Subject: Benchtop concentrator for small samples

Hello,

We supply teaching and routine biology labs. They ask us for a benchtop centrifugal vacuum concentrator: a machine that dries small samples by spinning the open tubes in a warmed vacuum chamber. We expect to sell 1,500 a year at a middle price.

It must take at least three dozen standard 1.5 ml tubes (body 10.8 mm, rim 13 mm, 40 mm long) and give every tube tip at least 150 g. The solvents are water and ethanol. The lab's own pump and cold trap connect by 12.7 mm bore hose and pull down to 1 mbar. Everything that holds the vacuum needs a safety factor of 4. Users want no heat, gentle heat with the chamber wall at 50 °C at most, or strong heat at 75 °C at most.

Users want to watch the samples. Opening the machine should take no more than 10 N. The drive must cut out before the lid's edge has risen 15 mm, and the rotor must stand still within 10 s. If every tube spills, nothing may reach the drive. The rotor must come out for washing without tools.

Closed, and without its hose, it may be 330 mm wide, 380 mm deep and 330 mm high. One person carries it, so 13 kg at most. Supply is 230 V, 50 Hz, and IEC 61010-1 applies.

We have milling, turning, sheet metal, welding and assembly in house. Outside suppliers do castings, forgings, mouldings, extrusions, coatings and circuit boards.

Regards,
Product manager, laboratory equipment

**Design reasoning**

## What the vacuum and the spin ask for

Full vacuum is 0.101 MPa on every wall. It sizes the lid, the bowl and any wall between motor and rotor.

The spin is mild. The g-number is 1.118 × 10⁻⁵ × radius in cm × rpm². At 1,400 rpm, 150 g needs a tip radius of only 69 mm. A four-pole induction motor runs at about that speed on 50 Hz without electronics.

Forty full tubes hold 60 ml. Evaporating that takes about 60 g × 2.4 kJ/g = 144 kJ, so a 150 W heater could supply it in 16 minutes. Heat transfer to the tubes will set the real time.

## Choices that shape the machine

| Question | Chosen | Alternative | Why it loses |
|---|---|---|---|
| Turning the rotor in vacuum | Magnets through a closed wall | Shaft through a lip seal | The lip rubs dry in solvent vapour for hours and becomes a leak path |
| Speed | 1,400 rpm | Two-pole motor, 2,800 rpm | Four times the imbalance force, for g nobody asked for |
| Tube layout | Rows of 24 and 16 | One row of 40 at 85 mm radius | Pitch is 2π × 85/40 = 13.4 mm, less than the 14 mm seat |
| Lid | 15 mm flat sheet | 10 mm flat sheet | 20 MPa leaves a factor of 3.4 |
| Chamber | Casting | Milled from solid | A 281 × 281 × 122 mm block weighs 26 kg |
| Frame | Metal pillars | Plastic housing carries the chamber | ABS is about 30 times less stiff than aluminium, and the chamber is warm |

## Forty tubes in a 254 mm bowl

The tubes lean outward at 45° from mouths at 61 and 85 mm radius. Their tips lie 28 mm further out, at 89 and 113 mm, which gives 196 g and 248 g. The rotor is 226 mm across. Each 11 mm hole has a conical seat square to it, which carries part of the rim and leaves the rest free for the fingers.

A metal hub centres the rotor on a 12 mm spindle. A cross pin drives it and a hand knob clamps it. With the knob off, the hub is the grip for lifting the rotor out.

## A lid that the pump closes

The lid is clear cast acrylic. As a plate resting on the bowl's edge it sees 1.25 × 0.101 × (127/15)² = 9 MPa, against a strength of about 70 cold. Inside the seal it has no pockets. One 5.1 mm deep at 71 mm radius would leave 9.9 mm of thickness and could mean 7.4 × (15/9.9)² = 17 MPa. A factor of 4 would then take 68 MPa, nearly all the cold strength, and leave nothing for warmth.

The vacuum presses the lid down with 0.101 × π/4 × 265² = 5.6 kN. A 5 mm O-ring in a 4 mm groove is squeezed by 20%, then the lid lands on the deck. The hinge pins float 2 mm in upright slots, so they carry none of this force. Past upright, the lid's tongue lands on rubber strips on the shell, and pads on the chamber back the shell there.

A magnet in the lid, outside the seal, works a reed switch under 6 mm of unbroken deck. When it opens, a relay drops the motor and feeds direct current into its winding as a brake.

## Driving through the wall

Two 70 mm discs carry four magnets each, with alternating poles. Between them lies a 3 mm glass-epoxy plate with 1.5 mm of air on each side. It carries no eddy currents. Under vacuum it bows in by about 0.4 mm, so the upper gap stays above 1 mm. A 2 mm plate would bow by about 1.5 mm, the whole gap.

The motor gives 16 W/147 rad/s = 0.11 N m. The coupling should hold about 0.47 N m hot, an estimate still to be tested.

The spindle runs in two 608 bearings above the driven disc. The well around them is pumped through three small holes that open under the spindle's flange, 10 mm above the bowl's floor.

## Metal carries, plastic covers

Eight hexagonal pillars stack from bottom plate to chamber, metal on metal. Their 18 mm necks pass through 3 mm tabs in the shell and a 3 mm bulkhead in the base, which holds both housings captive. The frame's sway should lie at 2,100 to 2,400 rpm, clear of the running speed; this estimate is also to be tested.

## Pieces, materials and processes at 1,500 a year

| Pieces | Material | Process | What it asks of the shape |
|---|---|---|---|
| Chamber | Aluminium A356, PTFE coat | Gravity die casting, milling | 2° draft, fillets, stock on seal faces |
| Shell, base | ABS V0 | Injection moulding | Walls up to 3 mm, 0.6° draft, slides for wall openings |
| Lid | Acrylic | Routing from sheet | Rounded inside corners |
| Rotor | PP | Turning, angled drilling | Symmetric places, material between holes |
| Rotor hub, bearing plate, magnet discs, pillars, outer bearing spacer | Aluminium 6061-T6 | Turning, some milling | Related diameters reachable in one clamping |
| Spindle, lid stud, knob collar, inner bearing spacer | Stainless steel 303 | Turning | Equal length for both bearing spacers |
| Hinge blocks | Aluminium 6061-T6 | Milling | Slot wider than the cutter |
| Closure plate | G10 laminate | Routing | Flat, plain holes |
| Motor bracket, bottom plate | Galvanised steel DX51D | Laser cutting, bending the bracket | Holes clear of bends |
| Knob | PP | Moulding over a steel stud | Even walls |
| Vacuum port, coupler | PP | Turning | No thin lands |
| Relay board | FR4 | Circuit board | Room between mains tracks |

Motor, bearings, magnets, heater, thermostats, switches, lamps, hose, seals and fasteners are bought. The 45 °C thermostat serves gentle heat and the 65 °C one strong heat. An 80 °C cut-out and the heater's thermal fuse lie in series with both.

## Building from the chamber outward

1. Build bearings, spindle and driven disc into the bearing plate; screw it over the well.
2. Close the well from below, then hang the motor, bracket and drive disc under it.
3. Fit heater, thermostats, lid switch and deck gasket.
4. Bring the shell up from below, fix it with four pillars, and fit the port.
5. Equip the base and fix it with four more pillars.
6. Wire, earth, and close with the bottom plate.
7. Add seal, rotor, knob, lid, hinges and hose; test.

## Check against the brief

| Target | Verdict |
|---|---|
| Three dozen 1.5 ml tubes | Met: 40 |
| 150 g at every tip | Met: 196 g in the inner row |
| 1 mbar | To be tested |
| Factor of 4 on vacuum | Lid met cold, 70/9 = 7.8; warm, it must keep 4 × 9 = 36 MPa, about half its cold strength, which is to be tested. Bowl floor as a plain disc: 1.24 × 0.101 × (124/7)² = 39 MPa against a tensile strength of about 160, barely 4, and this leaves out the well's 80 mm opening: not shown. The floor must be worked out with the well before release, and thickened if it falls short; floor, port and hose need a proof test. Bowl wall met: 0.101 × 130/6 = 2 MPa. Closure plate met: 1.2 × 0.101 × (40/3)² = 22 MPa against about 300, a factor of 13 |
| Wall at most 50 °C and 75 °C | Thermostats open at 45 and 65 °C; overshoot to be tested |
| Samples visible | Met: clear lid |
| Opening force 10 N | Met: 14.4 N × 142/295 = 7 N, once vented |
| Drive cut before 15 mm | To be tested; about 7 mm expected |
| Rotor still in 10 s | To be tested; about 5 s expected |
| Spill of all tubes | Met for standing liquid: 60 ml over 346 cm² is about 2 mm deep, below the openings at 10 mm. Splashes, and drops carried in by venting, to be tested |
| Rotor out without tools | Met: hand knob |
| Water and ethanol | Acrylic can craze in solvent; long exposure to be tested |
| 12.7 mm hose | Met: barbs with 14.3 mm crests |
| 330 × 380 × 330 mm | Met: 293 wide, 335 deep from paddles to hose barb, 293 high vented |
| 13 kg | Met: about 11 kg |
| 230 V, 50 Hz | Met: motor, heater and lamps are rated for 230 V, and 1,400 rpm is the motor's speed on 50 Hz |
| IEC 61010-1 | Missed: the lid can be opened on a turning rotor, nothing stops an unbalanced one, and the heater works with the lid open. The rest to be tested; chamber, motor and bottom plate earthed, housings flame-retardant |
| Middle price | Not costed; pieces and assembly must be priced at 1,500 a year before release |

Weak spots, of which I accept only the last:
- Only the vacuum locks the lid. After venting, it can be lifted while the rotor is still braking. A solenoid lock must hold it until a sensor finds the rotor at rest; this adds cost and needs room at the lid's edge.
- Nothing cuts the drive on imbalance, so tubes must be loaded in opposite pairs. The safety rules specific to centrifuges need a separate review on both points. A vibration switch on the frame must drop the motor relay and keep it off until the user switches the rotor off, or the rotor would start again once the shaking ends; its threshold has to be found with one-sided loads.
- The heater works with the lid open, so on strong heat the open bowl is at 65 °C. The lid switch must cut the heater too, through a relay, as its contact is rated for 100 VA and the heater draws 150 W; the bowl cools slowly, so its touch temperature must be checked against IEC 61010-1.
- The lid must be wiped with mild detergent only.

Open points, not yet in the model that follows; all hold up its release:
- Lid: access to the turning rotor
- Circuit: uneven loading, heat with the bowl open

The test of the warm lid's strength, the working out of the bowl floor with its well, and the pricing hold up the release too.

design.py (build123d, millimetres) builds the pieces and their assembly, and ends with product, the parts list, where each made piece names the folder of its shop programs. Its other words: bodies: what moves as one, the first standing still; joins: how the copies of a body hold; joints: a tree, each at 0 in the pose drawn; after: joints that move first; holds_by: the pair that keeps a setting, or hand, or load; stops: copies that meet at the end of a range; couples: gears, screws, belts and cables; followers: pushed along until they touch; springs: their two ends; cables: drawn only; order: each copy with the way it comes from, and how far; show: about six seconds of the product at work; comes_out: pulls right out; along: threaded on before the wire is fixed; in_place: wound, tied or threaded where it sits; yearly: how many are made in a year; spec: the ratings, loads, sizes and flows of such a product; turn: leaves its place by turning; harnesses: wires and cables with their ends, holds and runs, cut to length; fills: oil, gas, sand, potting or vacuum in a vessel, not drawn. Part 1 of 2:

FILE: design.py
"""Benchtop centrifugal vacuum concentrator: 40 tubes of 1.5 ml, magnetic drive, heated chamber."""
from math import cos, radians, sin, sqrt, tan

from build123d import *


# Housing
WALL, DRAFT = 3, 0.6
LEAN = tan(radians(DRAFT))
FOOT_H, FOOT_AT = 10, 115  # feet
BASE_W, BASE_R, BASE_H = 288, 17, 158  # width at the bottom
SHELL_W, SHELL_R, SHELL_H, SHELL_Z = 290, 18, 128, 162  # width at the rim
FRONT_NOTCH, REAR_NOTCH, NOTCH_H = 132, 199, 16
PLATE_W, PLATE_T, PLATE_R, CLINCH_HOLE, EARTH_STUD = 281, 2, 13.5, 5.4, (-40, 100)  # bottom plate
PILLAR_X, PILLAR_Y, PILLAR_L, PILLAR_HEX = 124, 84, 118, 22  # the frame sways well above the running speed
PILLAR_NECK, NECK_HOLE = 18, 18.6  # the neck passes the housing and seats on metal
PILLAR_STUD, PILLAR_RELIEF = 15, (6.2, 2.5)  # M8
PILLARS = [(i * PILLAR_X, j * PILLAR_Y) for i in (1, -1) for j in (1, -1)]
FEET = [(i * FOOT_AT, j * FOOT_AT) for i in (1, -1) for j in (1, -1)]
BULKHEAD_Z = FOOT_H + PLATE_T + PILLAR_L  # underside of the base's bulkhead
TAB_Z, TAB_W, TAB_ROOT, TAB_FILLET = BULKHEAD_Z + WALL + PILLAR_L, 30, 52, WALL / 2  # underside of the shell's four tabs
OPENING_X, OPENING_W, OPENING_L = -25, 160, 216  # in the bulkhead
TIE_BARS = [(OPENING_X + OPENING_W / 2 + 2.5, y) for y in (-75, 75)]
VENT_W, VENT_L, VENT_PITCH, VENTS = 3, 50, 9, 12
PLATE_VENTS = [(x, (k - (VENTS - 1) / 2) * VENT_PITCH) for x in (-90, -30) for k in range(VENTS)]
M3_CLEAR, M4_CLEAR, M8_CLEAR = 3.4, 4.5, 9

# Controls, as (x, z) on the front and rear walls
SWITCHES, SWITCH_CUT, PADDLE_TILT, PADDLE_PIVOT = [(57, 57), (99, 57)], (21, 37), 20, -2
LAMPS, LAMP_HOLE = [(57, 84), (99, 84), (119, 57)], 6.4
GLAND_AT, GLAND_HOLE, CORD_D, FUSE_AT, FUSE_HOLE, FUSE_FLATS = (90, 45), 16.2, 5.7, (45, 45), 12.7, 12
BOARD_X, BOARD_W, BOARD_L, BOARD_T, BOARD_BOSS = 98, 70, 132, 1.6, 9
BOARD_HOLES = [(i * (BOARD_W / 2 - 5), j * (BOARD_L / 2 - 5)) for i in (1, -1) for j in (1, -1)]
BOARD_Z = BULKHEAD_Z - BOARD_BOSS

# Inside the bought switches, from the paddle's pivot: a sprung plunger clicks into a notch at each setting
DOME_R, DOME_Z, HEEL_Z = 11, -4, -6
HEEL_Y = sqrt(DOME_R**2 - (DOME_Z - HEEL_Z)**2)
SWITCH_FLOOR = HEEL_Z * cos(radians(PADDLE_TILT)) - HEEL_Y * sin(radians(PADDLE_TILT))  # a heel of the paddle lands on it at each end
STEM_D, STEM_L, STEM_BORE = 5.5, 10.5, 3.2
PLUNGER_D, PLUNGER_L, PLUNGER_Z, PLUNGER_LIFT = 3, 9, -4.5, 2
SPRING_D, SPRING_WIRE, SPRING_COILS, SPRING_FREE, SPRING_L = 3, 0.4, 10, 12.5, 9
DETENT_W, DETENT_L, DETENT_FLANK = 6.5, 9, 35
DETENT_Z = PLUNGER_Z - PLUNGER_L + PLUNGER_D / 2 * (1 - 1 / cos(radians(DETENT_FLANK)))  # the notch's root: the nose lies on both flanks

# Chamber: its origin is the middle of the deck's top
DECK_Z, DECK_W, DECK_R, DECK_T, CAST_DRAFT = 277, 281, 13, 8, 2
SLOPE = tan(radians(CAST_DRAFT))
BOWL_D, BOWL_H, BOWL_T, BOWL_R, FLOOR_T = 254, 86, 6, 8, 7  # walls and floor
UNDER = -BOWL_H - FLOOR_T  # underside of the floor
SEAL_D, SEAL_CORD, SEAL_GROOVE = 267, 5, (6.4, 4)  # O-ring 255 x 5, stretched 2% on the inner wall and squeezed 20%
GASKET_T, GASKET_H = 3, 5  # round the deck's edge, squeezed by a third; spills run along its top and out at the notches
SEAT_D, SEAT = 132, 1 - BOWL_H  # raised seat of the bearing plate
WELL_D, WELL_OUT, WELL_END, WELL_PCD = 80, 104, -122, 114
WELL_SEAL_D, WELL_CORD, WELL_GROOVE = 91, 3, (4, 2.3)  # an O-ring 88 x 3 at each end of the well, squeezed 23%
BOSS_D, BOSS_END = 24, TAB_Z + WALL - DECK_Z
PAD_Y, PAD_W, PAD_L, PAD_END = 92, 108, 22, UNDER - 6  # pads for thermostats and earth screws
THERMOSTATS, THERMOSTAT_PITCH, EARTHS = [(k * 36, -PAD_Y) for k in (-1, 0, 1)], 24, [(25, PAD_Y), (-5, PAD_Y)]
THERMOSTAT_SCREWS = [(x + i * THERMOSTAT_PITCH / 2, y) for x, y in THERMOSTATS for i in (-1, 1)]
PORT_Z, PORT_FACE, PORT_SPOT, PORT_RECESS = -34, 137, 29, (21.2, 1.5)  # O-ring 17 x 2, squeezed 25%
PORT_BOSS_Y, PORT_BOSS_T, PORT_BOSS_END = PORT_FACE + 3, 24, PORT_Z - PORT_SPOT / 2 - 2.5  # its face and lower end, as cast
PORT_THREAD, PORT_PITCH = 16.66, 1.337  # G3/8
LUG_W, LUG_H, LUG_T, LUG_SPOT = 18, 36, 12, 22  # hinge lugs, machined flush with the deck's edge
BACKING_Y, BACKING_W, BACKING_H, BACKING_T = 142.3, 64, 21, 9  # pads that back the shell under the lid's buffers
LID_SWITCH_AT, REED_BOSS, REED_L, REED_IN = (104, -107), 17, 32, 15  # a reed switch under the unbroken deck senses the lid's magnet
M3_DEPTH, M4_DEPTH, M8_DEPTH, EARTH_DEPTH = 6.2, 11, 17, 7.5  # of the blind threads
RING_T, LOCK_T = 0.8, 0.9  # ring terminal and lock washer at each earth point
HEATER_Z, HEATER_H, HEATER_T, HEATER_ANGLE, PATCH_H, STRAP_Z = -78, 25, 1.5, -60, 13, -59

# Lid: its origin is the middle of its underside
LID_W, LID_FRONT, LID_REAR, LID_T, LID_R, LID_NOOK, LID_BREAK = 278, -134, 136, 15, 13, 4, 0.5
GRIP_W, GRIP_END, GRIP_REBATE = 122, -145, (7, 6)
TONGUE_W, TONGUE_END, TONGUE_REBATE, REBATE_R = 196, 176, (13, 9), 2
PIVOT_Y, PIVOT_Z, PIN_D, PIN_L, PIN_IN, LID_OPEN = 153, LID_T / 2, 5, 30, 21.5, 105  # pin size and opening angle
STUD_D, STUD_L, STUD_HEAD, GLUE = 7, 5, (9, 2), 0.1  # the stud caps the lid's magnet
BUFFER_X, BUFFER, BUFFER_Z = 66, (50, 3.2, 10), -14  # the open lid's tongue lands on two rubber strips
BUFFER_Y = SHELL_W / 2 + (SHELL_Z + SHELL_H - DECK_Z - BUFFER_Z) * LEAN
# Hinge block: its origin is on the face that lies on its spacers, level with the pivot
SLEEVE_D, SLEEVE_L = 8, 5  # these spacers pass through the shell
HINGE_X, HINGE_Y, HINGE_W, HINGE_LOW = 103.5, DECK_W / 2 + SLEEVE_L, 10, -LUG_H - PIVOT_Z
EAR_R, HINGE_FLOAT, HINGE_SLOT, HINGE_HOLES = 5, 2, PIN_D + 0.2, (-21.5, -37.5)
EAR_Y = PIVOT_Y - HINGE_Y
HINGE_T = EAR_Y + EAR_R
HINGE_SCREWS = [(i * HINGE_X, PIVOT_Z + z) for i in (1, -1) for z in HINGE_HOLES]

# Spindle and magnetic drive
BEARING_BORE, BEARING_D, BEARING_W = 8, 22, 7  # 608
JOURNAL_D = BEARING_BORE + 0.005  # k5
CARRIER_D, CARRIER_T, SPIGOT_D, SPIGOT_H = 128, 5, WELL_D - 0.1, 3
BUSH_D, BUSH_LOW, BUSH_TOP, LIP_D, LIP_T, BLEED_D, BLEED_AT = 34, -17, 9, 19, 2, 2.5, 14
SPACER_D, SPACER_L = BEARING_D - 0.1, 7
INNER_SPACER = (12, 8.2)  # between the inner rings, so that the spindle is not pressed in through the balls
STACK = 2 * BEARING_W + SPACER_L
STACK_LOW = BUSH_TOP - LIP_T - STACK
BORE_GROOVE, SHAFT_GROOVE = (23, 1.1), (7.6, 0.9)  # DIN 472 and DIN 471
SPINDLE_D, SPINDLE_TOP, SPINDLE_TAP, STUB_D, END_TAP = 11.95, 28.5, 10, 7.98, 8
FLANGE_D, FLANGE_LOW, FLANGE_TOP = BUSH_D, 3, 5  # seats the rotor, and roofs the bearing and the bleed holes
LAND_END, NOSE_D, NOSE_LEAD = 10, 10.8, 1  # above its centring land the spindle tapers
DRIVE_PIN_D, DRIVE_PIN_L, DRIVE_PIN_Z = 4, 30, 10.5  # ISO 8752
FLAT_X, FLAT_L = 3, 13
DISC_D, DISC_T, DISC_HUB, DISC_H, DISC_BORE, SET_SCREW_Z = 70, 6, 22, 17, 8.02, 12
DISC_WEB, DISC_SINK = 3, 6.8  # the web is screwed to the shaft's end, which sets the air gap
MAGNET, MAGNET_AT, RELIEF_D, RELIEF_IN = (20, 15, 5), 21.5, 4, 1.3  # four to a disc, their poles alternating
POCKET, POCKET_FLOOR = (MAGNET[0] + 2 * GLUE, MAGNET[1] + 2 * GLUE), DISC_T - MAGNET[2]  # the magnets pull themselves onto this closed floor
CLOSURE_D, CLOSURE_T, AIR_GAP = 126, 3, 1.5
SHEET_T, BEND_R = 1.5, 1.5
MOTOR_D, MOTOR_L, MOTOR_PCD, MOTOR_SHAFT, MOTOR_LEAD_Z = 84, 72, 56, 20, -50
BRACKET_W, BRACKET_SPAN, BRACKET_L, BRACKET_H, BRACKET_HOLE = 80, 120, 80, MOTOR_SHAFT + DISC_WEB + AIR_GAP, 26
SEAT_Z, WELL_Z = DECK_Z + SEAT, DECK_Z + WELL_END
BEARING_Z = SEAT_Z + STACK_LOW
SPINDLE_Z, BRACKET_Z = BEARING_Z + STACK, WELL_Z - CLOSURE_T
MOTOR_Z, SPINDLE_END = BRACKET_Z - BRACKET_H, WELL_Z + AIR_GAP + DISC_WEB - SPINDLE_Z
STUB_TOP = -STACK - 2.5  # below the circlip the journal is eased

# Rotor: its origin is the hub's underside
ROTOR_D, ROTOR_T, ROTOR_FLAT, ROTOR_TOP, ROTOR_RIM, ROTOR_BREAK = 226, 12, 90, 25, 30, 1
ROTOR_UNDER, ROTOR_BORE = ROTOR_TOP - ROTOR_T, 33
HUB_D, HUB_H, HUB_RECESS, HUB_FLOOR = ROTOR_BORE + 0.08, 36, 20, 27  # the hub rises into the knob's skirt and is the rotor's grip
HUB_BORE, HUB_LEAD, HUB_GROOVE = 12, 2, (5, 8)
HUB_FLANGE, HUB_FLANGE_T, HUB_PCD, HUB_PILOT = 54, 3, 45, (2.3, 8)
TUBE_HOLE, TUBE_TILT, ROWS = 11, 45, [(85, 24, 7.5), (61, 16, 0)]  # tube 1.5 hole; a row's radius, places and first angle
TUBE_SEAT, SEAT_SUNK, SEAT_CONE = 14, 0.2, 118  # a seat square to the hole carries half the tube's rim; the other half stands free for the fingers
ROTOR_Z = SPINDLE_Z + FLANGE_TOP
KNOB_D, KNOB_H, KNOB_WALL, KNOB_BOSS, KNOB_STUD_Z, COLLAR_D, COLLAR_H, KNOB_TURNS = 40, 10, 2.5, 16, 2, 18, 4, 7
KNOB_Z = ROTOR_Z + HUB_FLOOR + COLLAR_H

# Vacuum line
HOSE_D, HOSE_BORE, BARB_ROOT, BARB_D, BARB_PITCH, BARBS, LINE_BORE = 25, 12.7, 13.3, 14.3, 7, 3, 9
PORT_HEX, PORT_HEX_L, PORT_NOSE, PORT_NECK, PORT_MOUTH = 24, 17, 13.5, (14.8, 2.5), (12, 5)
COUPLER_L, COUPLER_NECK, COUPLER_COLLAR, COUPLER_WAIST, COUPLER_END = 44, (13.5, 12), (16, 16.5), (12.5, 26), (BARB_D, 12)
HOSE_START = Vector(0, PORT_FACE + PORT_HEX_L, DECK_Z + PORT_Z)
HOSE_END, HOSE_WAY = Vector(56, -322, 13), Vector(cos(radians(-34)), sin(radians(-34)), 0)
HOSE_CORNERS = [HOSE_START + (0, 90, 0), (-140, 260, 195), (-205, 80, 148), (-206, -134, 45), HOSE_END - HOSE_WAY * 130]
HOSE_RADII = [60, 110, 160, 220, 400]

UP = (Align.CENTER, Align.CENTER, Align.MIN)
CUT = Mode.SUBTRACT


def rod(d, z0, z1, mode=Mode.ADD):
    with Locations((0, 0, (z0 + z1) / 2)):
        Cylinder(d / 2, abs(z1 - z0), mode=mode)


def slab(w, l, z0, z1, mode=Mode.ADD):
    with Locations((0, 0, (z0 + z1) / 2)):
        Box(w, l, abs(z1 - z0), mode=mode)


def ring(d, bore, z0, z1):
    with BuildPart() as part:
        rod(d, z0, z1)
        rod(bore, z0, z1, CUT)
    return part.part


def hexagon(flats, z0, z1):
    with BuildPart() as part:
        with BuildSketch(Plane.XY.offset(z0)):
            RegularPolygon(flats / 2, 6, major_radius=False)
        extrude(amount=z1 - z0)
    return part.part


def drafted(w, l, r, z0, z1, draft):
    """A block with round corners that is w x l at z0 and narrows toward z1."""
    with BuildPart() as part:
        for z, less in ((z0, 0), (z1, abs(z1 - z0) * tan(radians(draft)))):
            with BuildSketch(Plane.XY.offset(z)):
                RectangleRounded(w - 2 * less, l - 2 * less, r - less)
        loft(ruled=True)
    return part.part


def turned(outline):
    """A body of revolution from its corners: (r, z), or (r, z, fillet)."""
    with BuildPart() as part:
        with BuildSketch(Plane.XZ) as section:
            Polygon(*[p[:2] for p in outline], align=None)
            for r, z, *radius in outline:
                if radius:
                    fillet(section.vertices().sort_by_distance((r, z, 0))[0], radius[0])
        revolve(axis=Axis.Z)
    return part.part


def circle(d, count, start=0):
    return [(d / 2 * cos(radians(a := start + k * 360 / count)), d / 2 * sin(radians(a))) for k in range(count)]


CARRIER_SCREWS, WELL_SCREWS, MOTOR_SCREWS = circle(WELL_PCD, 3, 30), circle(WELL_PCD, 6, 30), circle(MOTOR_PCD, 4, 45)
BLEEDS, HUB_SCREWS = circle(2 * BLEED_AT, 3), circle(HUB_PCD, 3, 90)
BRACKET_SCREWS = [p for p in WELL_SCREWS if abs(p[0]) > 1]


def bowl_radius(z):
    return BOWL_D / 2 + z * SLOPE


def panel(x, z, side=-1):
    """A place on the base's front (-1) or rear (1) wall: its z points out and its y up."""
    return Plane((x, side * (BASE_W / 2 - (z - FOOT_H) * LEAN), z), x_dir=(-side, 0, 0), z_dir=(0, side, LEAN)).location


def bowl_room(stock):
    """The inside of bowl and well, as cast."""
    core, end = WELL_D / 2 - 1, WELL_END - stock
    return turned([(0, stock), (bowl_radius(stock), stock), (bowl_radius(-BOWL_H), -BOWL_H, BOWL_R), (SEAT_D / 2 + 1, -BOWL_H), (SEAT_D / 2 - stock, SEAT + stock),
                   (core, SEAT + stock), (core + (end - SEAT) * SLOPE, end), (0, end)])


def chamber_casting(stock=0):
    """The chamber's cast form, with stock on the faces that are machined."""
    outer = lambda z: bowl_radius(z) + BOWL_T
    well = lambda z: WELL_OUT / 2 + (z - UNDER) * SLOPE
    with BuildPart() as casting:
        add(drafted(DECK_W, DECK_W, DECK_R, -DECK_T, stock, -CAST_DRAFT))
        add(turned([(0, WELL_END - stock), (well(WELL_END - stock), WELL_END - stock), (well(UNDER), UNDER, 4), (outer(UNDER), UNDER, BOWL_R + BOWL_T),
                    (outer(-DECK_T), -DECK_T, 3), (outer(0) + 5, -DECK_T), (outer(0) + 5, -1), (0, -1)]))
        with PolarLocations(WELL_PCD / 2 - 3.5, len(WELL_SCREWS), 30):  # ribs that take the screws
            add(drafted(22, 15, 7, UNDER + 1, WELL_END - stock, CAST_DRAFT))
        for places, d in ((PILLARS, BOSS_D), ([LID_SWITCH_AT], REED_BOSS)):
            with Locations(*places):
                add(turned([(0, BOSS_END - stock), (d / 2 + (BOSS_END - stock) * SLOPE, BOSS_END - stock), (d / 2, -1), (0, -1)]))
        with Locations((0, PAD_Y), (0, -PAD_Y)):
            add(drafted(PAD_W, PAD_L, 6, UNDER + 1, PAD_END - stock, CAST_DRAFT))
        with Locations((0, PORT_BOSS_Y - PORT_BOSS_T / 2)):
            add(drafted(PORT_SPOT + 12, PORT_BOSS_T, 4, -DECK_T + 1, PORT_BOSS_END, CAST_DRAFT))
        for x, face, w, t, h in ((HINGE_X, DECK_W / 2, LUG_W, LUG_T, LUG_H), (BUFFER_X, BACKING_Y, BACKING_W, BACKING_T, BACKING_H)):
            with Locations((x, face + 1 - t / 2), (-x, face + 1 - t / 2)):
                add(drafted(w, t, 3, -h, stock, -CAST_DRAFT))
        add(bowl_room(stock), mode=CUT)
    return casting.part


def make_chamber():
    with BuildPart() as chamber:
        add(chamber_casting())
        rod(WELL_D, WELL_END, SEAT, CUT)
        add(ring(SEAL_D + SEAL_GROOVE[0], SEAL_D - SEAL_GROOVE[0], -SEAL_GROOVE[1], 0), mode=CUT)
        with Locations((0, 0, WELL_END), (0, 0, SEAT - WELL_GROOVE[1])):
            add(ring(WELL_SEAL_D + WELL_GROOVE[0], WELL_SEAL_D - WELL_GROOVE[0], 0, WELL_GROOVE[1]), mode=CUT)
        with Locations(*CARRIER_SCREWS):
            rod(4, SEAT - M4_DEPTH, SEAT, CUT)
        for places, d, face, depth in ((WELL_SCREWS, 4, WELL_END, M4_DEPTH), ([*PILLARS, LID_SWITCH_AT], 8, BOSS_END, M8_DEPTH), (THERMOSTAT_SCREWS, 3, PAD_END, M3_DEPTH), (EARTHS, 4, PAD_END, EARTH_DEPTH)):
            with Locations(*places):
                rod(d, face, face + depth, CUT)
        with Locations(Location((0, PORT_FACE, PORT_Z), (-90, 0, 0))):
            rod(PORT_SPOT, 0, 5, CUT)
            rod(PORT_RECESS[0], -PORT_RECESS[1], 0, CUT)
            rod(PORT_THREAD, -20, 0, CUT)
        with Locations(Location((0, DECK_W / 2, 0), (-90, 0, 0))):  # land of the gasket, backing pads and hinge lugs
            slab(DECK_W, 2 * DECK_T, 0, 6, CUT)
            slab(DECK_W, 3 * LUG_H, BACKING_Y - DECK_W / 2, 6, CUT)
            with Locations((HINGE_X, 0), (-HINGE_X, 0)):
                slab(LUG_SPOT, 3 * LUG_H, 0, 6, CUT)
            with Locations(*[(x, -z) for x, z in HINGE_SCREWS]):
                rod(4, -LUG_T - 2, 0, CUT)
    return chamber.part


SHELL_FOOT = SHELL_W + 2 * SHELL_H * LEAN  # width at the bottom
SHELL_WAIST = SHELL_FOOT - 2 * WALL - 2 * (TAB_Z - SHELL_Z) * LEAN  # inside, at the tabs


def shell_room():
    """The inside of the shell, below its tabs."""
    return drafted(SHELL_FOOT - 2 * WALL, SHELL_FOOT - 2 * WALL, SHELL_R + 1 - WALL, 0, TAB_Z - SHELL_Z, DRAFT)


def shell_mouth():
    """The inside of the shell, from its tabs to its rim."""
    return drafted(SHELL_WAIST, SHELL_WAIST, SHELL_R + 1 - WALL - (TAB_Z - SHELL_Z) * LEAN, TAB_Z - SHELL_Z, SHELL_H, -DRAFT)


def make_shell():
    tab, waist, reach = TAB_Z - SHELL_Z, SHELL_WAIST, SHELL_WAIST / 2 + 1 - PILLAR_X
    with BuildPart() as shell:
        add(drafted(SHELL_FOOT, SHELL_FOOT, SHELL_R + 1, 0, SHELL_H, DRAFT))
        add(shell_room(), mode=CUT)
        add(shell_mouth(), mode=CUT)
        fillet(shell.edges().group_by(Axis.Z)[-1], 0.8)
        with BuildSketch(Plane.XY.offset(tab)):
            for x, y in PILLARS:
                with Locations(Location((x, y), 0 if x > 0 else 180)):
                    Circle(TAB_W / 2)
                    Polygon((0, -TAB_W / 2), (reach, -TAB_ROOT / 2), (reach, TAB_ROOT / 2), (0, TAB_W / 2), align=None)
                    Circle(NECK_HOLE / 2, mode=CUT)
        extrude(amount=WALL)
        tab_edges = [e for e in shell.edges() if min(abs(e.center().Y - y) for _, y in PILLARS) < TAB_ROOT / 2]
        fillet([e for e in tab_edges if abs(abs(e.center().X) - waist / 2) < 0.1], TAB_FILLET)  # where the tabs meet the wall
        for width, way in ((FRONT_NOTCH, 1), (REAR_NOTCH, -1)):
            with BuildSketch(Plane.XZ.offset(way * (waist / 2 - 1))) as notch:
                with Locations((0, SHELL_H - NOTCH_H)):
                    Trapezoid(width + 1, NOTCH_H + 0.2, 88, rotation=180, align=(Align.CENTER, Align.MAX))
                with Locations((0, SHELL_H + 0.2)):
                    Rectangle(width + 20, 5, align=(Align.CENTER, Align.MIN))
                fillet([v for v in notch.vertices() if abs(v.X) < width / 2 + 1 and v.Y > SHELL_H], 3)
            extrude(amount=way * 2 * WALL, mode=CUT)
        with BuildSketch(Plane.XZ.offset(1 - waist / 2)):  # holes for the port and the hinge spacers
            with Locations((0, DECK_Z + PORT_Z - SHELL_Z)):
                Circle(PORT_SPOT / 2)
            with Locations(*[(x, DECK_Z + z - SHELL_Z) for x, z in HINGE_SCREWS]):
                Circle(SLEEVE_D / 2 + 0.5)
        extrude(amount=-2 * WALL, mode=CUT)
    return shell.part


def base_room():
    """The inside of the base, below its bulkhead."""
    room = drafted(BASE_W - 2 * WALL, BASE_W - 2 * WALL, BASE_R - WALL, 0, BULKHEAD_Z - FOOT_H, DRAFT)
    return room.fillet(WALL / 4, room.edges().group_by(Axis.Z)[-1])


def make_base():
    deck = BULKHEAD_Z - FOOT_H
    waist = BASE_W - 2 * WALL - 2 * (deck + WALL) * LEAN
    above = drafted(waist, waist, BASE_R - WALL - (deck + WALL) * LEAN, deck + WALL, BASE_H, -DRAFT)
    with BuildPart() as base:
        add(drafted(BASE_W, BASE_W, BASE_R, 0, BASE_H, DRAFT))
        add(base_room(), mode=CUT)
        add(above.fillet(WALL / 4, above.edges().group_by(Axis.Z)[0]), mode=CUT)
        with BuildSketch(Plane.XY.offset(deck)):
            with Locations((OPENING_X, 0)):
                RectangleRounded(OPENING_W, OPENING_L, 15)
            with Locations(*PILLARS):
                Circle(NECK_HOLE / 2)
            with Locations(*[(x + 4.5, y) for x, y in TIE_BARS]):
                SlotOverall(12, 4, rotation=90)
        extrude(amount=WALL, mode=CUT)
        with Locations(*[(BOARD_X + x, y, deck) for x, y in BOARD_HOLES]):  # cored bosses for thread-forming screws
            add(turned([(1.15, 0), (3.2, 0), (3, -BOARD_BOSS), (1.2, -BOARD_BOSS)]))
        with BuildSketch(Plane.XZ.offset(BASE_W / 2)):
            with Locations(*[(x, z - FOOT_H) for x, z in SWITCHES]):
                Rectangle(*SWITCH_CUT)
            with Locations(*[(x, z - FOOT_H) for x, z in LAMPS]):
                Circle(LAMP_HOLE / 2)
        extrude(amount=-2 * WALL, mode=CUT)
        with BuildSketch(Plane.XZ.offset(-BASE_W / 2)):  # cord, fuse and vents
            with Locations((FUSE_AT[0], FUSE_AT[1] - FOOT_H)):
                Circle(FUSE_HOLE / 2)
                Rectangle(FUSE_FLATS, 2 * FUSE_HOLE, mode=Mode.INTERSECT)
            with Locations((GLAND_AT[0], GLAND_AT[1] - FOOT_H)):
                Circle(GLAND_HOLE / 2)
            with Locations((-50, deck - 40)), GridLocations(VENT_PITCH, 0, VENTS, 1):
                SlotOverall(VENT_L, VENT_W, rotation=90)
        extrude(amount=2 * WALL, mode=CUT)
    return base.part


def make_bottom_plate():
    with BuildPart() as plate:
        with BuildSketch():
            RectangleRounded(PLATE_W, PLATE_W, PLATE_R)
            for places, d in ((PILLARS, M8_CLEAR), (FEET, CLINCH_HOLE), ([EARTH_STUD], 4)):
                with Locations(*places):
                    Circle(d / 2, mode=CUT)
            with Locations(*PLATE_VENTS):
                SlotOverall(VENT_L, VENT_W, mode=CUT)
        extrude(amount=PLATE_T)
    return plate.part


def make_pillar():
    neck, (relief, width) = PILLAR_L + WALL, PILLAR_RELIEF
    with BuildPart() as pillar:
        add(hexagon(PILLAR_HEX, 0, PILLAR_L))
        rod(PILLAR_NECK, PILLAR_L, neck)
        rod(relief, neck, neck + width)
        rod(8, neck + width, neck + PILLAR_STUD)
        chamfer(pillar.edges().group_by(Axis.Z)[-1], 0.9)
        rod(8, 0, M8_DEPTH, CUT)
    return pillar.part


def lid_outline():
    """Corners (x, y, radius) of the lid, anticlockwise from its grip."""
    half = [(GRIP_W / 2, GRIP_END, 2), (GRIP_W / 2, LID_FRONT, LID_NOOK), (LID_W / 2, LID_FRONT, LID_R),
            (LID_W / 2, LID_REAR, LID_R), (TONGUE_W / 2, LID_REAR, LID_NOOK), (TONGUE_W / 2, TONGUE_END, 2)]
    return half + [(-x, y, r) for x, y, r in reversed(half)]


def make_lid():
    with BuildPart() as lid:
        with BuildSketch() as plan:
            Polygon(*[p[:2] for p in lid_outline()], align=None)
            for x, y, r in lid_outline():
                fillet(plan.vertices().sort_by_distance((x, y, 0))[0], r)
        extrude(amount=LID_T)
        chamfer(lid.edges().group_by(Axis.Z)[-1], LID_BREAK)
        with BuildSketch(Plane.YZ):
            for end, (deep, high) in ((GRIP_END, GRIP_REBATE), (TONGUE_END, TONGUE_REBATE)):
                with Locations((end, 0)):
                    RectangleRounded(2 * deep, 2 * high, REBATE_R)
        extrude(amount=LID_W / 2, both=True, mode=CUT)
        with Locations(LID_SWITCH_AT):  # inside the seal the lid keeps its full thickness
            rod(STUD_D + GLUE, 0, LID_T, CUT)
            rod(STUD_HEAD[0] + GLUE, LID_T - STUD_HEAD[1], LID_T, CUT)
        with Locations(*[Location((i * TONGUE_W / 2, PIVOT_Y, PIVOT_Z), (0, i * 90, 0)) for i in (1, -1)]):
            rod(PIN_D + GLUE, -PIN_IN, 0, CUT)
    return lid.part


def make_lid_stud():
    with BuildPart() as stud:
        rod(STUD_D, 0, STUD_L)
        rod(STUD_HEAD[0], STUD_L - STUD_HEAD[1], STUD_L)
        chamfer(stud.edges().group_by(Axis.Z)[0], 0.3)
    return stud.part


def make_hinge_block():
    with BuildPart() as block:
        with BuildSketch(Plane.YZ) as side:
            with Locations((0, HINGE_LOW)):
                Rectangle(HINGE_T, HINGE_FLOAT + EAR_R - HINGE_LOW, align=(Align.MIN, Align.MIN))
            fillet(side.vertices().group_by(Axis.Y)[-1], EAR_R)
            with Locations((EAR_Y, HINGE_FLOAT / 2)):
                SlotCenterToCenter(HINGE_FLOAT, HINGE_SLOT, rotation=90, mode=CUT)
        extrude(amount=HINGE_W / 2, both=True)
        with Locations(*[Location((0, HINGE_T, z), (-90, 0, 0)) for z in HINGE_HOLES]):
            Hole(M4_CLEAR / 2)
    return block.part


def make_bearing_plate():
    with BuildPart() as plate:
        rod(CARRIER_D, 0, CARRIER_T)
        rod(SPIGOT_D, -SPIGOT_H, 0)
        rod(BUSH_D, BUSH_LOW, BUSH_TOP)
        rod(LIP_D, BUSH_LOW, BUSH_TOP, CUT)
        rod(BEARING_D, BUSH_LOW, BUSH_TOP - LIP_T, CUT)
        chamfer(plate.edges().group_by(Axis.Z)[0].sort_by(SortBy.RADIUS)[0], 0.5)
        rod(BORE_GROOVE[0], STACK_LOW - BORE_GROOVE[1], STACK_LOW, CUT)
        with Locations(*CARRIER_SCREWS):
            Hole(M4_CLEAR / 2)
        with Locations(*BLEEDS):  # the well is pumped through these, which open under the spindle's flange, out of reach of spills
            Hole(BLEED_D / 2)
    return plate.part


def make_spacer():
    return ring(SPACER_D, LIP_D, 0, SPACER_L)


def make_inner_spacer():
    return ring(*INNER_SPACER, 0, SPACER_L)


def spindle_outline():
    """Corners (d, z) from the lower end to the flange, and from the upper end to the flange."""
    return ([(STUB_D - 1, SPINDLE_END), (STUB_D, SPINDLE_END + 0.5), (STUB_D, STUB_TOP), (JOURNAL_D, STUB_TOP + 0.5), (JOURNAL_D, 0), (SPINDLE_D, 0), (SPINDLE_D, FLANGE_LOW), (FLANGE_D, FLANGE_LOW)],
            [(NOSE_D - 2 * NOSE_LEAD, SPINDLE_TOP), (NOSE_D, SPINDLE_TOP - 2 * NOSE_LEAD), (SPINDLE_D, LAND_END), (SPINDLE_D, FLANGE_TOP), (FLANGE_D, FLANGE_TOP)])


def make_spindle():
    lower, upper = spindle_outline()
    with BuildPart() as spindle:
        add(turned([(0, SPINDLE_END), *[(d / 2, z) for d, z in lower + upper[::-1]], (0, SPINDLE_TOP)]))
        add(ring(SPINDLE_D, SHAFT_GROOVE[0], -STACK - SHAFT_GROOVE[1], -STACK), mode=CUT)
        rod(6, SPINDLE_TOP - SPINDLE_TAP, SPINDLE_TOP, CUT)
        rod(3, SPINDLE_END, SPINDLE_END + END_TAP, CUT)
        with Locations((FLAT_X + 2, 0)):
            slab(4, BEARING_BORE, SPINDLE_END, SPINDLE_END + FLAT_L, CUT)
        with Locations(Location((0, 0, DRIVE_PIN_Z), (0, 90, 0))):
            Hole(DRIVE_PIN_D / 2)
    return spindle.part


def make_magnet_disc():
    with BuildPart() as disc:
        rod(DISC_D, 0, DISC_T)
        rod(DISC_HUB, 0, DISC_H)
        rod(DISC_BORE, DISC_WEB, DISC_H, CUT)
        with Locations(Rotation(180, 0, 0)):
            CounterSinkHole(M3_CLEAR / 2, DISC_SINK / 2, counter_sink_angle=90)
        with BuildSketch(Plane.XY.offset(POCKET_FLOOR)):
            with PolarLocations(MAGNET_AT, 4):
                Rectangle(*POCKET)
                with GridLocations(POCKET[0] - 2 * RELIEF_IN, POCKET[1] - 2 * RELIEF_IN, 2, 2):
                    Circle(RELIEF_D / 2)
        extrude(amount=MAGNET[2], mode=CUT)
        with Locations(Location((0, 0, SET_SCREW_Z), (0, 90, 0))):
            rod(4, 0, DISC_HUB, CUT)
    return disc.part


def make_closure_plate():
    with BuildPart() as plate:
        rod(CLOSURE_D, 0, CLOSURE_T)
        with Locations(*WELL_SCREWS):
            Hole(M4_CLEAR / 2)
    return plate.part


def make_motor_bracket():
    t, r, a, b = SHEET_T, BEND_R, BRACKET_W / 2, BRACKET_SPAN / 2
    with BuildPart() as bracket:
        with BuildSketch(Plane.XZ) as hat:
            Polygon((0, -BRACKET_H), (a, -BRACKET_H), (a, -t), (b, -t), (b, 0), (a - t, 0), (a - t, t - BRACKET_H), (0, t - BRACKET_H), align=None)
            for x, z, radius in ((a, -BRACKET_H, r + t), (a, -t, r), (a - t, 0, r + t), (a - t, t - BRACKET_H, r)):
                fillet(hat.vertices().sort_by_distance((x, z, 0))[0], radius)
            mirror(about=Plane.YZ)
        extrude(amount=BRACKET_L / 2, both=True)
        Hole(BRACKET_HOLE / 2)
        with Locations(*BRACKET_SCREWS, *MOTOR_SCREWS):
            Hole(M4_CLEAR / 2)
    return bracket.part


def tube_places():
    """The mouth of each tube hole, and the way into it: down and outward."""
    out, down = sin(radians(TUBE_TILT)), cos(radians(TUBE_TILT))
    return [((x, y, ROTOR_TOP + (2 * r - ROTOR_FLAT) / (ROTOR_D - 2 * ROTOR_BREAK - ROTOR_FLAT) * (ROTOR_RIM - ROTOR_TOP)), (out * x / r, out * y / r, -down))
            for r, count, start in ROWS for x, y in circle(2 * r, count, start)]


def rotor_faces():
    """The rotor's top and its underside, each from the bore outward."""
    r, b = ROTOR_D / 2, ROTOR_BREAK
    return ([(ROTOR_BORE / 2, ROTOR_TOP), (ROTOR_FLAT / 2, ROTOR_TOP), (r - b, ROTOR_RIM), (r, ROTOR_RIM - b)],
            [(ROTOR_BORE / 2, ROTOR_UNDER), (ROTOR_FLAT / 2, ROTOR_UNDER), (r - b, ROTOR_RIM - ROTOR_T), (r, ROTOR_RIM - ROTOR_T + b)])


def make_rotor():
    top, under = rotor_faces()
    r, seat = TUBE_HOLE / 2, TUBE_SEAT / 2
    bore = turned([(0, -TUBE_SEAT), (seat, -TUBE_SEAT), (seat, SEAT_SUNK), (r, SEAT_SUNK + (seat - r) / tan(radians(SEAT_CONE / 2))), (r, 2.5 * ROTOR_T), (0, 2.5 * ROTOR_T)])
    with BuildPart() as rotor:
        add(turned(under + top[::-1]))
        with Locations(*[Plane(mouth, z_dir=way).location for mouth, way in tube_places()]):
            add(bore, mode=CUT)
        with Locations(*HUB_SCREWS):
            rod(HUB_PILOT[0], ROTOR_UNDER, ROTOR_UNDER + HUB_PILOT[1], CUT)
    return rotor.part


def make_rotor_hub():
    with BuildPart() as hub:
        rod(HUB_D, 0, HUB_H)
        chamfer(hub.edges().filter_by(GeomType.CIRCLE), 0.5)
        rod(HUB_FLANGE, ROTOR_UNDER - HUB_FLANGE_T, ROTOR_UNDER)
        rod(HUB_RECESS, HUB_FLOOR, HUB_H, CUT)
        with Locations(Rotation(180, 0, 0)):
            CounterSinkHole(HUB_BORE / 2, HUB_BORE / 2 + HUB_LEAD, counter_sink_angle=90)
        slab(HUB_D + 2, HUB_GROOVE[0], 0, HUB_GROOVE[1], CUT)
        with Locations(*HUB_SCREWS):
            Hole(M3_CLEAR / 2)
    return hub.part


def make_knob():
    r, w, boss = KNOB_D / 2, KNOB_WALL, KNOB_BOSS / 2
    with BuildPart() as knob:
        add(turned([(0, 0), (boss - 0.2, 0), (boss, KNOB_H - 1.5 - w, 0.8), (r - w - 0.3, KNOB_H - w, 0.8), (r - w, 0), (r, 0), (r - 0.3, KNOB_H, 2.5),
                    (r - 5, KNOB_H, 3), (boss - 2, KNOB_H - 1.5, 4), (3, KNOB_H - 0.8, 4), (0, KNOB_H - 0.8)]))
        with Locations((0, 0, KNOB_STUD_Z)):
            add(make_knob_stud(), mode=CUT)
    return knob.part


def make_knob_collar():
    return ring(COLLAR_D, 6, 0, COLLAR_H)


def barbs(z, way):
    """Outline of a tail for 12.7 mm hose, from its root at z to its tip."""
    root = BARB_ROOT / 2
    teeth = [p for k in range(BARBS) for p in ((root, 2.3 + k * BARB_PITCH), (BARB_D / 2, 3 + k * BARB_PITCH), (BARB_D / 2, 3.5 + k * BARB_PITCH), (root, 1 + (k + 1) * BARB_PITCH))]
    return [(r, z + way * s) for r, s in [(root, 0), *teeth, (root - 0.4, 3 + BARBS * BARB_PITCH)]]


def make_vacuum_port():
    tail = barbs(PORT_HEX_L, 1)
    with BuildPart() as port:
        add(hexagon(PORT_HEX, 0, PORT_HEX_L))
        add(turned([(0, -PORT_NOSE), (PORT_THREAD / 2 - 0.8, -PORT_NOSE), (PORT_THREAD / 2, 0.8 - PORT_NOSE), (PORT_THREAD / 2, -PORT_NECK[1]), (PORT_NECK[0] / 2, -PORT_NECK[1]),
                    (PORT_NECK[0] / 2, PORT_HEX_L), *tail, (0, tail[-1][1])]))
        Hole(LINE_BORE / 2)
        rod(PORT_MOUTH[0], -PORT_NOSE, PORT_MOUTH[1] - PORT_NOSE, CUT)
    return port.part


def coupler_outline():
    (neck, a), (collar, b), (waist, c), (crest, tip) = COUPLER_NECK, COUPLER_COLLAR, COUPLER_WAIST, COUPLER_END
    return barbs(0, -1)[::-1] + [(d / 2, z) for d, z in ((neck, 0), (neck, a), (collar, a + 1.5), (collar, b), (waist, b), (waist, c), (crest, c + 1.5), (crest, c + 5), (tip, COUPLER_L))]


def make_coupler():
    outline = coupler_outline()
    return turned([(LINE_BORE / 2, outline[0][1]), *outline, (LINE_BORE / 2, COUPLER_L)])


def make_board():
    with BuildPart() as board:
        slab(BOARD_W, BOARD_L, 0, BOARD_T)
        with Locations(*BOARD_HOLES):
            Hole(1.6)
    return board.part


# Bought parts
def pan_screw(d, length, head, high):
    with BuildPart() as screw:
        add(turned([(0, -length), (d / 2 - 0.4, -length), (d / 2, 0.4 - length), (d / 2, 0), (head / 2, 0), (head / 2, high, 0.55 * high), (0, high)]))
        slab(0.9 * d, 0.2 * d, 0.4 * high, high, CUT)
        slab(0.2 * d, 0.9 * d, 0.4 * high, high, CUT)
    return screw.part


def make_disc_screw():
    with BuildPart() as screw:
        add(turned([(0, -10), (1.5, -10), (1.5, -1.86), (3.36, 0), (0, 0)]))
        add(hexagon(2, -1.3, 0), mode=CUT)
    return screw.part


def make_gasket():
    """Drawn at its free thickness."""
    with BuildPart() as gasket:
        with BuildSketch():
            RectangleRounded(DECK_W + 2 * GASKET_T, DECK_W + 2 * GASKET_T, DECK_R + GASKET_T)
            RectangleRounded(DECK_W, DECK_W, DECK_R, mode=CUT)
        extrude(amount=GASKET_H)
    return gasket.part


def make_hinge_spacer():
    with BuildPart() as sleeve:
        rod(SLEEVE_D, 0, SLEEVE_L)
        chamfer(sleeve.edges().filter_by(GeomType.CIRCLE), 0.2)
        Hole(2.15)
        chamfer(sleeve.edges().filter_by(GeomType.CIRCLE).sort_by(SortBy.RADIUS)[:2], 0.15)
    return sleeve.part


def make_set_screw():
    with BuildPart() as screw:
        add(turned([(0, -8), (1.5, -8), (2, -7.5), (2, 0), (0, 0)]))
        add(hexagon(2, -2.3, 0), mode=CUT)
    return screw.part


def make_knob_stud():
    with BuildPart() as stud:
        add(hexagon(10, 0, 4))
        rod(6, -16, 0)
    return stud.part


def make_pin():
    with BuildPart() as pin:
        rod(PIN_D, 0, PIN_L)
        chamfer(pin.edges().filter_by(GeomType.CIRCLE), 0.5)
    return pin.part


def make_drive_pin():
    with BuildPart() as pin:
        rod(DRIVE_PIN_D, -DRIVE_PIN_L / 2, DRIVE_PIN_L / 2)
        chamfer(pin.edges().filter_by(GeomType.CIRCLE), 0.4)
        Hole(DRIVE_PIN_D / 2 - 0.8)
        with Locations((DRIVE_PIN_D / 2, 0)):
            Box(DRIVE_PIN_D, 0.5, DRIVE_PIN_L, mode=CUT)
    return pin.part


def make_inner_ring():
    with BuildPart() as inner:
        add(ring(12.5, BEARING_BORE, 0, BEARING_W))
        chamfer(inner.edges().filter_by(GeomType.CIRCLE).group_by(SortBy.RADIUS)[0], 0.3)
    return inner.part


def make_outer_ring():
    """With its balls and seals."""
    with BuildPart() as outer:
        add(ring(BEARING_D, 18.5, 0, BEARING_W))
        add(ring(18.5, 12.6, 0.3, BEARING_W - 0.3))
        chamfer(outer.edges().filter_by(GeomType.CIRCLE).group_by(SortBy.RADIUS)[-1], 0.3)
    return outer.part


def circlip(d, bore, thick, gap):
    with BuildPart() as clip:
        add(ring(d, bore, 0, thick))
        with Locations((0, -d / 2)):
            slab(gap, d, 0, thick, CUT)
    return clip.part


def make_foot():
    return turned([(2.15, 0), (10, 0), (8.5, -FOOT_H, 1), (4.5, -FOOT_H), (4.5, -3), (2.15, -3)])


def make_clinch_nut():
    return turned([(2, -0.9), (CLINCH_HOLE / 2, -0.9), (CLINCH_HOLE / 2, 0), (3.95, 0), (3.95, 2), (2, 2)])


def make_motor():
    with BuildPart() as motor:
        add(turned([(0, -MOTOR_L), (MOTOR_D / 2, -MOTOR_L, 6), (MOTOR_D / 2, 0, 4), (12, 0), (12, 3), (4.05, 3), (4.05, 6 - MOTOR_L), (0, 6 - MOTOR_L)]))
        with Locations(*MOTOR_SCREWS):
            rod(4, -9, 0, CUT)
        with Locations(Location((0, MOTOR_D / 2, MOTOR_LEAD_Z), (-90, 0, 0))):  # grommet of the leads
            rod(12, -2, 3)
    return motor.part


def make_motor_shaft():
    with BuildPart() as shaft:
        rod(8, 6 - MOTOR_L, MOTOR_SHAFT)
        with Locations((FLAT_X + 2, 0)):
            slab(4, 8, MOTOR_SHAFT - FLAT_L, MOTOR_SHAFT, CUT)
        rod(3, MOTOR_SHAFT - END_TAP, MOTOR_SHAFT, CUT)
    return shaft.part


def make_heater():
    """A silicone strip round the bowl, with the patch of its thermal fuse and leads at +x."""
    low, high = bowl_radius(HEATER_Z) + BOWL_T, bowl_radius(HEATER_Z + HEATER_H) + BOWL_T
    with BuildPart() as heater:
        add(turned([(low, HEATER_Z), (low + HEATER_T, HEATER_Z), (high + HEATER_T, HEATER_Z + HEATER_H), (high, HEATER_Z + HEATER_H)]))
        with Locations((-low, 0)):
            slab(20, 10, HEATER_Z, HEATER_Z + HEATER_H, CUT)
        with Locations((high + 2.5, 0)):
            slab(5, 20, HEATER_Z, HEATER_Z + PATCH_H)
    return heater.part


def make_thermostat():
    with BuildPart() as thermostat:
        with BuildSketch():
            SlotOverall(32, 8)
            Circle(10)
            with GridLocations(THERMOSTAT_PITCH, 0, 2, 1):
                Circle(M3_CLEAR / 2, mode=CUT)
        extrude(amount=0.7)
        rod(15, 0, 11)
        with GridLocations(0, 12, 1, 2):
            slab(6.3, 0.8, 10, 20)
    return thermostat.part


def nut(flats, d, thick):
    with BuildPart() as part:
        add(hexagon(flats, 0, thick))
        Hole(d / 2)
    return part.part


def switch_body(tabs, settings):
    """With a notch at each of the paddle's angles; the contacts are left out."""
    w, l = SWITCH_CUT
    half = DETENT_L / 2
    brink = DETENT_Z + half * tan(radians(DETENT_FLANK))
    with BuildPart() as body:
        with BuildSketch():
            RectangleRounded(w + 4, l + 5, 2)
        extrude(amount=2)
        slab(w - 0.4, l - 0.4, -20, 0)
        with BuildSketch(Plane.YZ):  # the catches behind the wall
            Polygon((l / 2 - 0.5, -WALL - 0.1), (l / 2 - 0.5, -12), (l / 2 + 0.6, -WALL - 0.1), align=None)
            mirror(about=Plane.YZ)
        extrude(amount=4, both=True)
        slab(w - 3, l - 11, PADDLE_PIVOT + SWITCH_FLOOR, 2, CUT)
        with BuildSketch(Plane.YZ):
            with Locations(*[Location((0, PADDLE_PIVOT), angle) for angle in settings]):
                Polygon((-half, 0), (-half, brink), (0, DETENT_Z), (half, brink), (half, 0), align=None)
        extrude(amount=DETENT_W / 2, both=True, mode=CUT)
        with Locations(Location((0, 0, PADDLE_PIVOT), (0, 90, 0))):
            rod(3.1, 0.8 - w / 2, w / 2 - 0.8, CUT)
        with Locations(*tabs.values()):
            slab(4.8, 0.8, -28, -20)
    return body.part


def make_paddle():
    w = SWITCH_CUT[0]
    with BuildPart() as paddle:
        with BuildSketch(Plane.YZ):
            with Locations((0, DOME_Z)):
                Circle(DOME_R)
            with Locations((0, HEEL_Z)):
                Rectangle(30, 20, align=(Align.CENTER, Align.MAX), mode=CUT)
            Trapezoid(7, 16, 84, align=(Align.CENTER, Align.MIN))
        extrude(amount=w / 2 - 1.7, both=True)
        fillet(paddle.edges().group_by(Axis.Z)[-1], 0.8)
        with Locations(Rotation(0, 90, 0)):
            rod(3, 1 - w / 2, w / 2 - 1)
        rod(STEM_D, -STEM_L, HEEL_Z)
        rod(STEM_BORE, -STEM_L, PLUNGER_Z + SPRING_L, CUT)
    return paddle.part


def make_plunger():
    r = PLUNGER_D / 2
    with BuildPart() as plunger:
        rod(PLUNGER_D, r - PLUNGER_L, 0)
        with Locations((0, 0, r - PLUNGER_L)):
            Sphere(r)
    return plunger.part


def make_paddle_spring():
    return ring(SPRING_D, SPRING_D - 2 * SPRING_WIRE, 0, SPRING_L)


def make_lamp():
    r = LAMP_HOLE / 2 - 0.05
    return turned([(0, -25), (r, -25), (r, -8), (r + 0.35, -WALL - 0.1), (r, -WALL - 0.1), (r, 0), (4, 0), (4, 1.5), (3, 1.5), (3, 5.5, 2.5), (0, 5.5)])


def make_gland():
    with BuildPart() as gland:
        add(hexagon(19, 0, 14))
        add(turned([(0, -8), (8, -8), (8, 0), (9, 0), (9, 25, 4), (0, 25)]))
        Hole(CORD_D / 2)
    return gland.part


def make_fuse_holder():
    with BuildPart() as holder:
        add(turned([(0, -28), (5, -28), (5, -12), (6.25, -12), (6.25, 0), (8, 0), (8, 3), (6, 3), (6, 10, 1), (0, 10)]))
        with GridLocations(FUSE_FLATS + 1.8, 0, 2, 1):  # flats against turning
            slab(2, FUSE_HOLE, -12, 0, CUT)
        slab(1.2, 12, 8.5, 10, CUT)
        with GridLocations(7, 0, 2, 1):
            slab(0.5, 4.8, -35, -28)
    return holder.part


def worm_clip(r):
    """Drawn tight."""
    with BuildPart() as clip:
        rod(2 * r + 1.4, -4.5, 4.5)
        with Locations(Location((0, r + 4), (0, 90, 0))):
            rod(10, -7, 7)
            add(hexagon(7, 7, 13))
        rod(2 * r, -6, 6, CUT)
    return clip.part


def make_hose():
    with BuildPart() as hose:
        with BuildLine() as path:
            FilletPolyline(HOSE_START, *HOSE_CORNERS, HOSE_END, radius=HOSE_RADII)
        with BuildSketch(Plane(HOSE_START, z_dir=(0, 1, 0))):
            Circle(HOSE_D / 2)
            Circle(HOSE_BORE / 2, mode=CUT)
        sweep(path=path.line)
    return hose.part


ROTOR_TABS = {"line": (0, 0), "on": (0, -11)}
HEAT_TABS = {"line": (-5.5, 0), "high": (-5.5, -11), "medium": (-5.5, 11), "neutral": (5.5, 0), "high_lamp": (5.5, -11), "medium_lamp": (5.5, 11)}
FLIP, REARWARD = Rot(180, 0, 0), Rot(-90, 0, 0)
DECK, LID_SWITCH = Pos(0, 0, DECK_Z), Pos(*LID_SWITCH_AT, DECK_Z + BOSS_END) * FLIP
PORT = Pos(0, PORT_FACE, DECK_Z + PORT_Z) * REARWARD
DISCS = [Pos(0, 0, WELL_Z + AIR_GAP), Pos(0, 0, BRACKET_Z - AIR_GAP) * FLIP]
HEATER = DECK * Rot(0, 0, HEATER_ANGLE)
PAD_Z = DECK_Z + PAD_END
EARTH_SEATS = [Pos(*at, PAD_Z) * FLIP for at in EARTHS] + [Pos(*EARTH_STUD, FOOT_H + PLATE_T)]
THROWN = Pos(0, 0, PADDLE_PIVOT) * Rot(-PADDLE_TILT, 0, 0)
PLUNGERS = {name: panel(*at) * THROWN * Pos(0, 0, PLUNGER_Z) for name, at in zip(("rotor", "heat"), SWITCHES)}

if __name__ == "__main__":
    m4x12, m4x8, m3x6, m8x16, tapping = pan_screw(4, 12, 8, 3.1), pan_screw(4, 8, 8, 3.1), pan_screw(3, 6, 5.6, 2.4), pan_screw(8, 16, 16, 6), pan_screw(2.9, 9.5, 5.5, 2.4)

    pillar, foot, clinch, pin, stud, block, hinge_screw = make_pillar(), make_foot(), make_clinch_nut(), make_pin(), make_lid_stud(), make_hinge_block(), pan_screw(4, 25, 8, 3.1)
    inner, outer, disc, magnet, set_screw = make_inner_ring(), make_outer_ring(), make_magnet_disc(), Box(*MAGNET, align=UP), make_set_screw()
    thermostat, paddle, lamp, disc_screw, well_ring = make_thermostat(), make_paddle(), make_lamp(), make_disc_screw(), Torus(WELL_SEAL_D / 2, WELL_CORD / 2)
    sleeve, bearings = make_hinge_spacer(), [Pos(0, 0, BEARING_Z), Pos(0, 0, SPINDLE_Z - BEARING_W)]
    assembly = Compound(children=[
        DECK * make_chamber(),  # Chamber-1
        DECK * Pos(0, 0, -DECK_T) * make_gasket(),  # Deck gasket-1
        Pos(0, 0, SHELL_Z) * make_shell(),  # Shell-1
        Pos(0, 0, FOOT_H) * make_base(),  # Base-1
        Pos(0, 0, FOOT_H) * make_bottom_plate(),  # Bottom plate-1
        *[Pos(x, y, z - PILLAR_L) * pillar for z in (TAB_Z, BULKHEAD_Z) for x, y in PILLARS],  # Pillar
        *[Pos(x, y, FOOT_H) * FLIP * m8x16 for x, y in PILLARS],  # Plate screw
        *[Pos(x, y, FOOT_H + PLATE_T) * clinch for x, y in FEET],  # Clinch nut
        *[Pos(x, y, FOOT_H) * foot for x, y in FEET],  # Foot
        *[Pos(x, y, FOOT_H - 3) * FLIP * m4x8 for x, y in FEET],  # Foot screw
        DECK * Pos(0, 0, SEAL_CORD / 2 - SEAL_GROOVE[1]) * Torus((SEAL_D - SEAL_GROOVE[0] + SEAL_CORD) / 2 - 0.3, SEAL_CORD / 2),  # Lid O-ring-1
        DECK * make_lid(),  # Lid-1
        DECK * Pos(*LID_SWITCH_AT, LID_T - STUD_L) * stud,  # Lid stud-1
        DECK * Pos(*LID_SWITCH_AT) * Cylinder(STUD_D / 2, LID_T - STUD_L, align=UP),  # Lid magnet-1
        *[DECK * Pos(i * BUFFER_X, BUFFER_Y + BUFFER[1] / 2, BUFFER_Z) * Box(*BUFFER) for i in (1, -1)],  # Lid buffer
        *[DECK * Pos(i * (TONGUE_W / 2 - PIN_IN), PIVOT_Y, PIVOT_Z) * Rot(0, i * 90, 0) * pin for i in (1, -1)],  # Pivot pin
        *[DECK * Pos(i * HINGE_X, HINGE_Y, PIVOT_Z) * block for i in (1, -1)],  # Hinge block
        *[DECK * Pos(x, DECK_W / 2, z) * REARWARD * sleeve for x, z in HINGE_SCREWS],  # Hinge spacer
        *[DECK * Pos(x, HINGE_Y + HINGE_T, z) * REARWARD * hinge_screw for x, z in HINGE_SCREWS],  # Hinge screw
        Pos(0, 0, SEAT_Z) * make_bearing_plate(),  # Bearing plate-1
        *[Pos(x, y, SEAT_Z + CARRIER_T) * m4x12 for x, y in CARRIER_SCREWS],  # Bearing plate screw
        *[place * outer for place in bearings],  # Bearing outer ring
        *[place * inner for place in bearings],  # Bearing inner ring
        Pos(0, 0, BEARING_Z + BEARING_W) * make_spacer(),  # Spacer-1
        Pos(0, 0, BEARING_Z + BEARING_W) * make_inner_spacer(),  # Inner spacer-1
        Pos(0, 0, BEARING_Z - 1) * circlip(BORE_GROOVE[0], 18, 1, 5),  # Bore circlip-1
        Pos(0, 0, SPINDLE_Z) * make_spindle(),  # Spindle-1
        Pos(0, 0, BEARING_Z - 0.8) * circlip(10.6, SHAFT_GROOVE[0], 0.8, 1.8),  # Shaft circlip-1
        Pos(0, 0, SPINDLE_Z + DRIVE_PIN_Z) * Rot(0, 90, 0) * make_drive_pin(),  # Drive pin-1
        *[place * disc for place in DISCS],  # Magnet disc
        *[place * Rot(0, 0, 90 * k) * Pos(MAGNET_AT, 0, POCKET_FLOOR) * magnet for place in DISCS for k in range(4)],  # Magnet
        *[place * Pos(FLAT_X + 8, 0, SET_SCREW_Z) * Rot(0, 90, 0) * set_screw for place in DISCS],  # Set screw
        *[place * FLIP * disc_screw for place in DISCS],  # Disc screw
        *[Pos(0, 0, z + i * (WELL_GROOVE[1] - WELL_CORD / 2)) * well_ring for z, i in ((WELL_Z, 1), (SEAT_Z, -1))],  # Well O-ring
        Pos(0, 0, BRACKET_Z) * make_closure_plate(),  # Closure plate-1
        *[Pos(x, y, BRACKET_Z) * FLIP * m4x12 for x, y in WELL_SCREWS if (x, y) not in BRACKET_SCREWS],  # Closure screw
        Pos(0, 0, BRACKET_Z) * make_motor_bracket(),  # Motor bracket-1
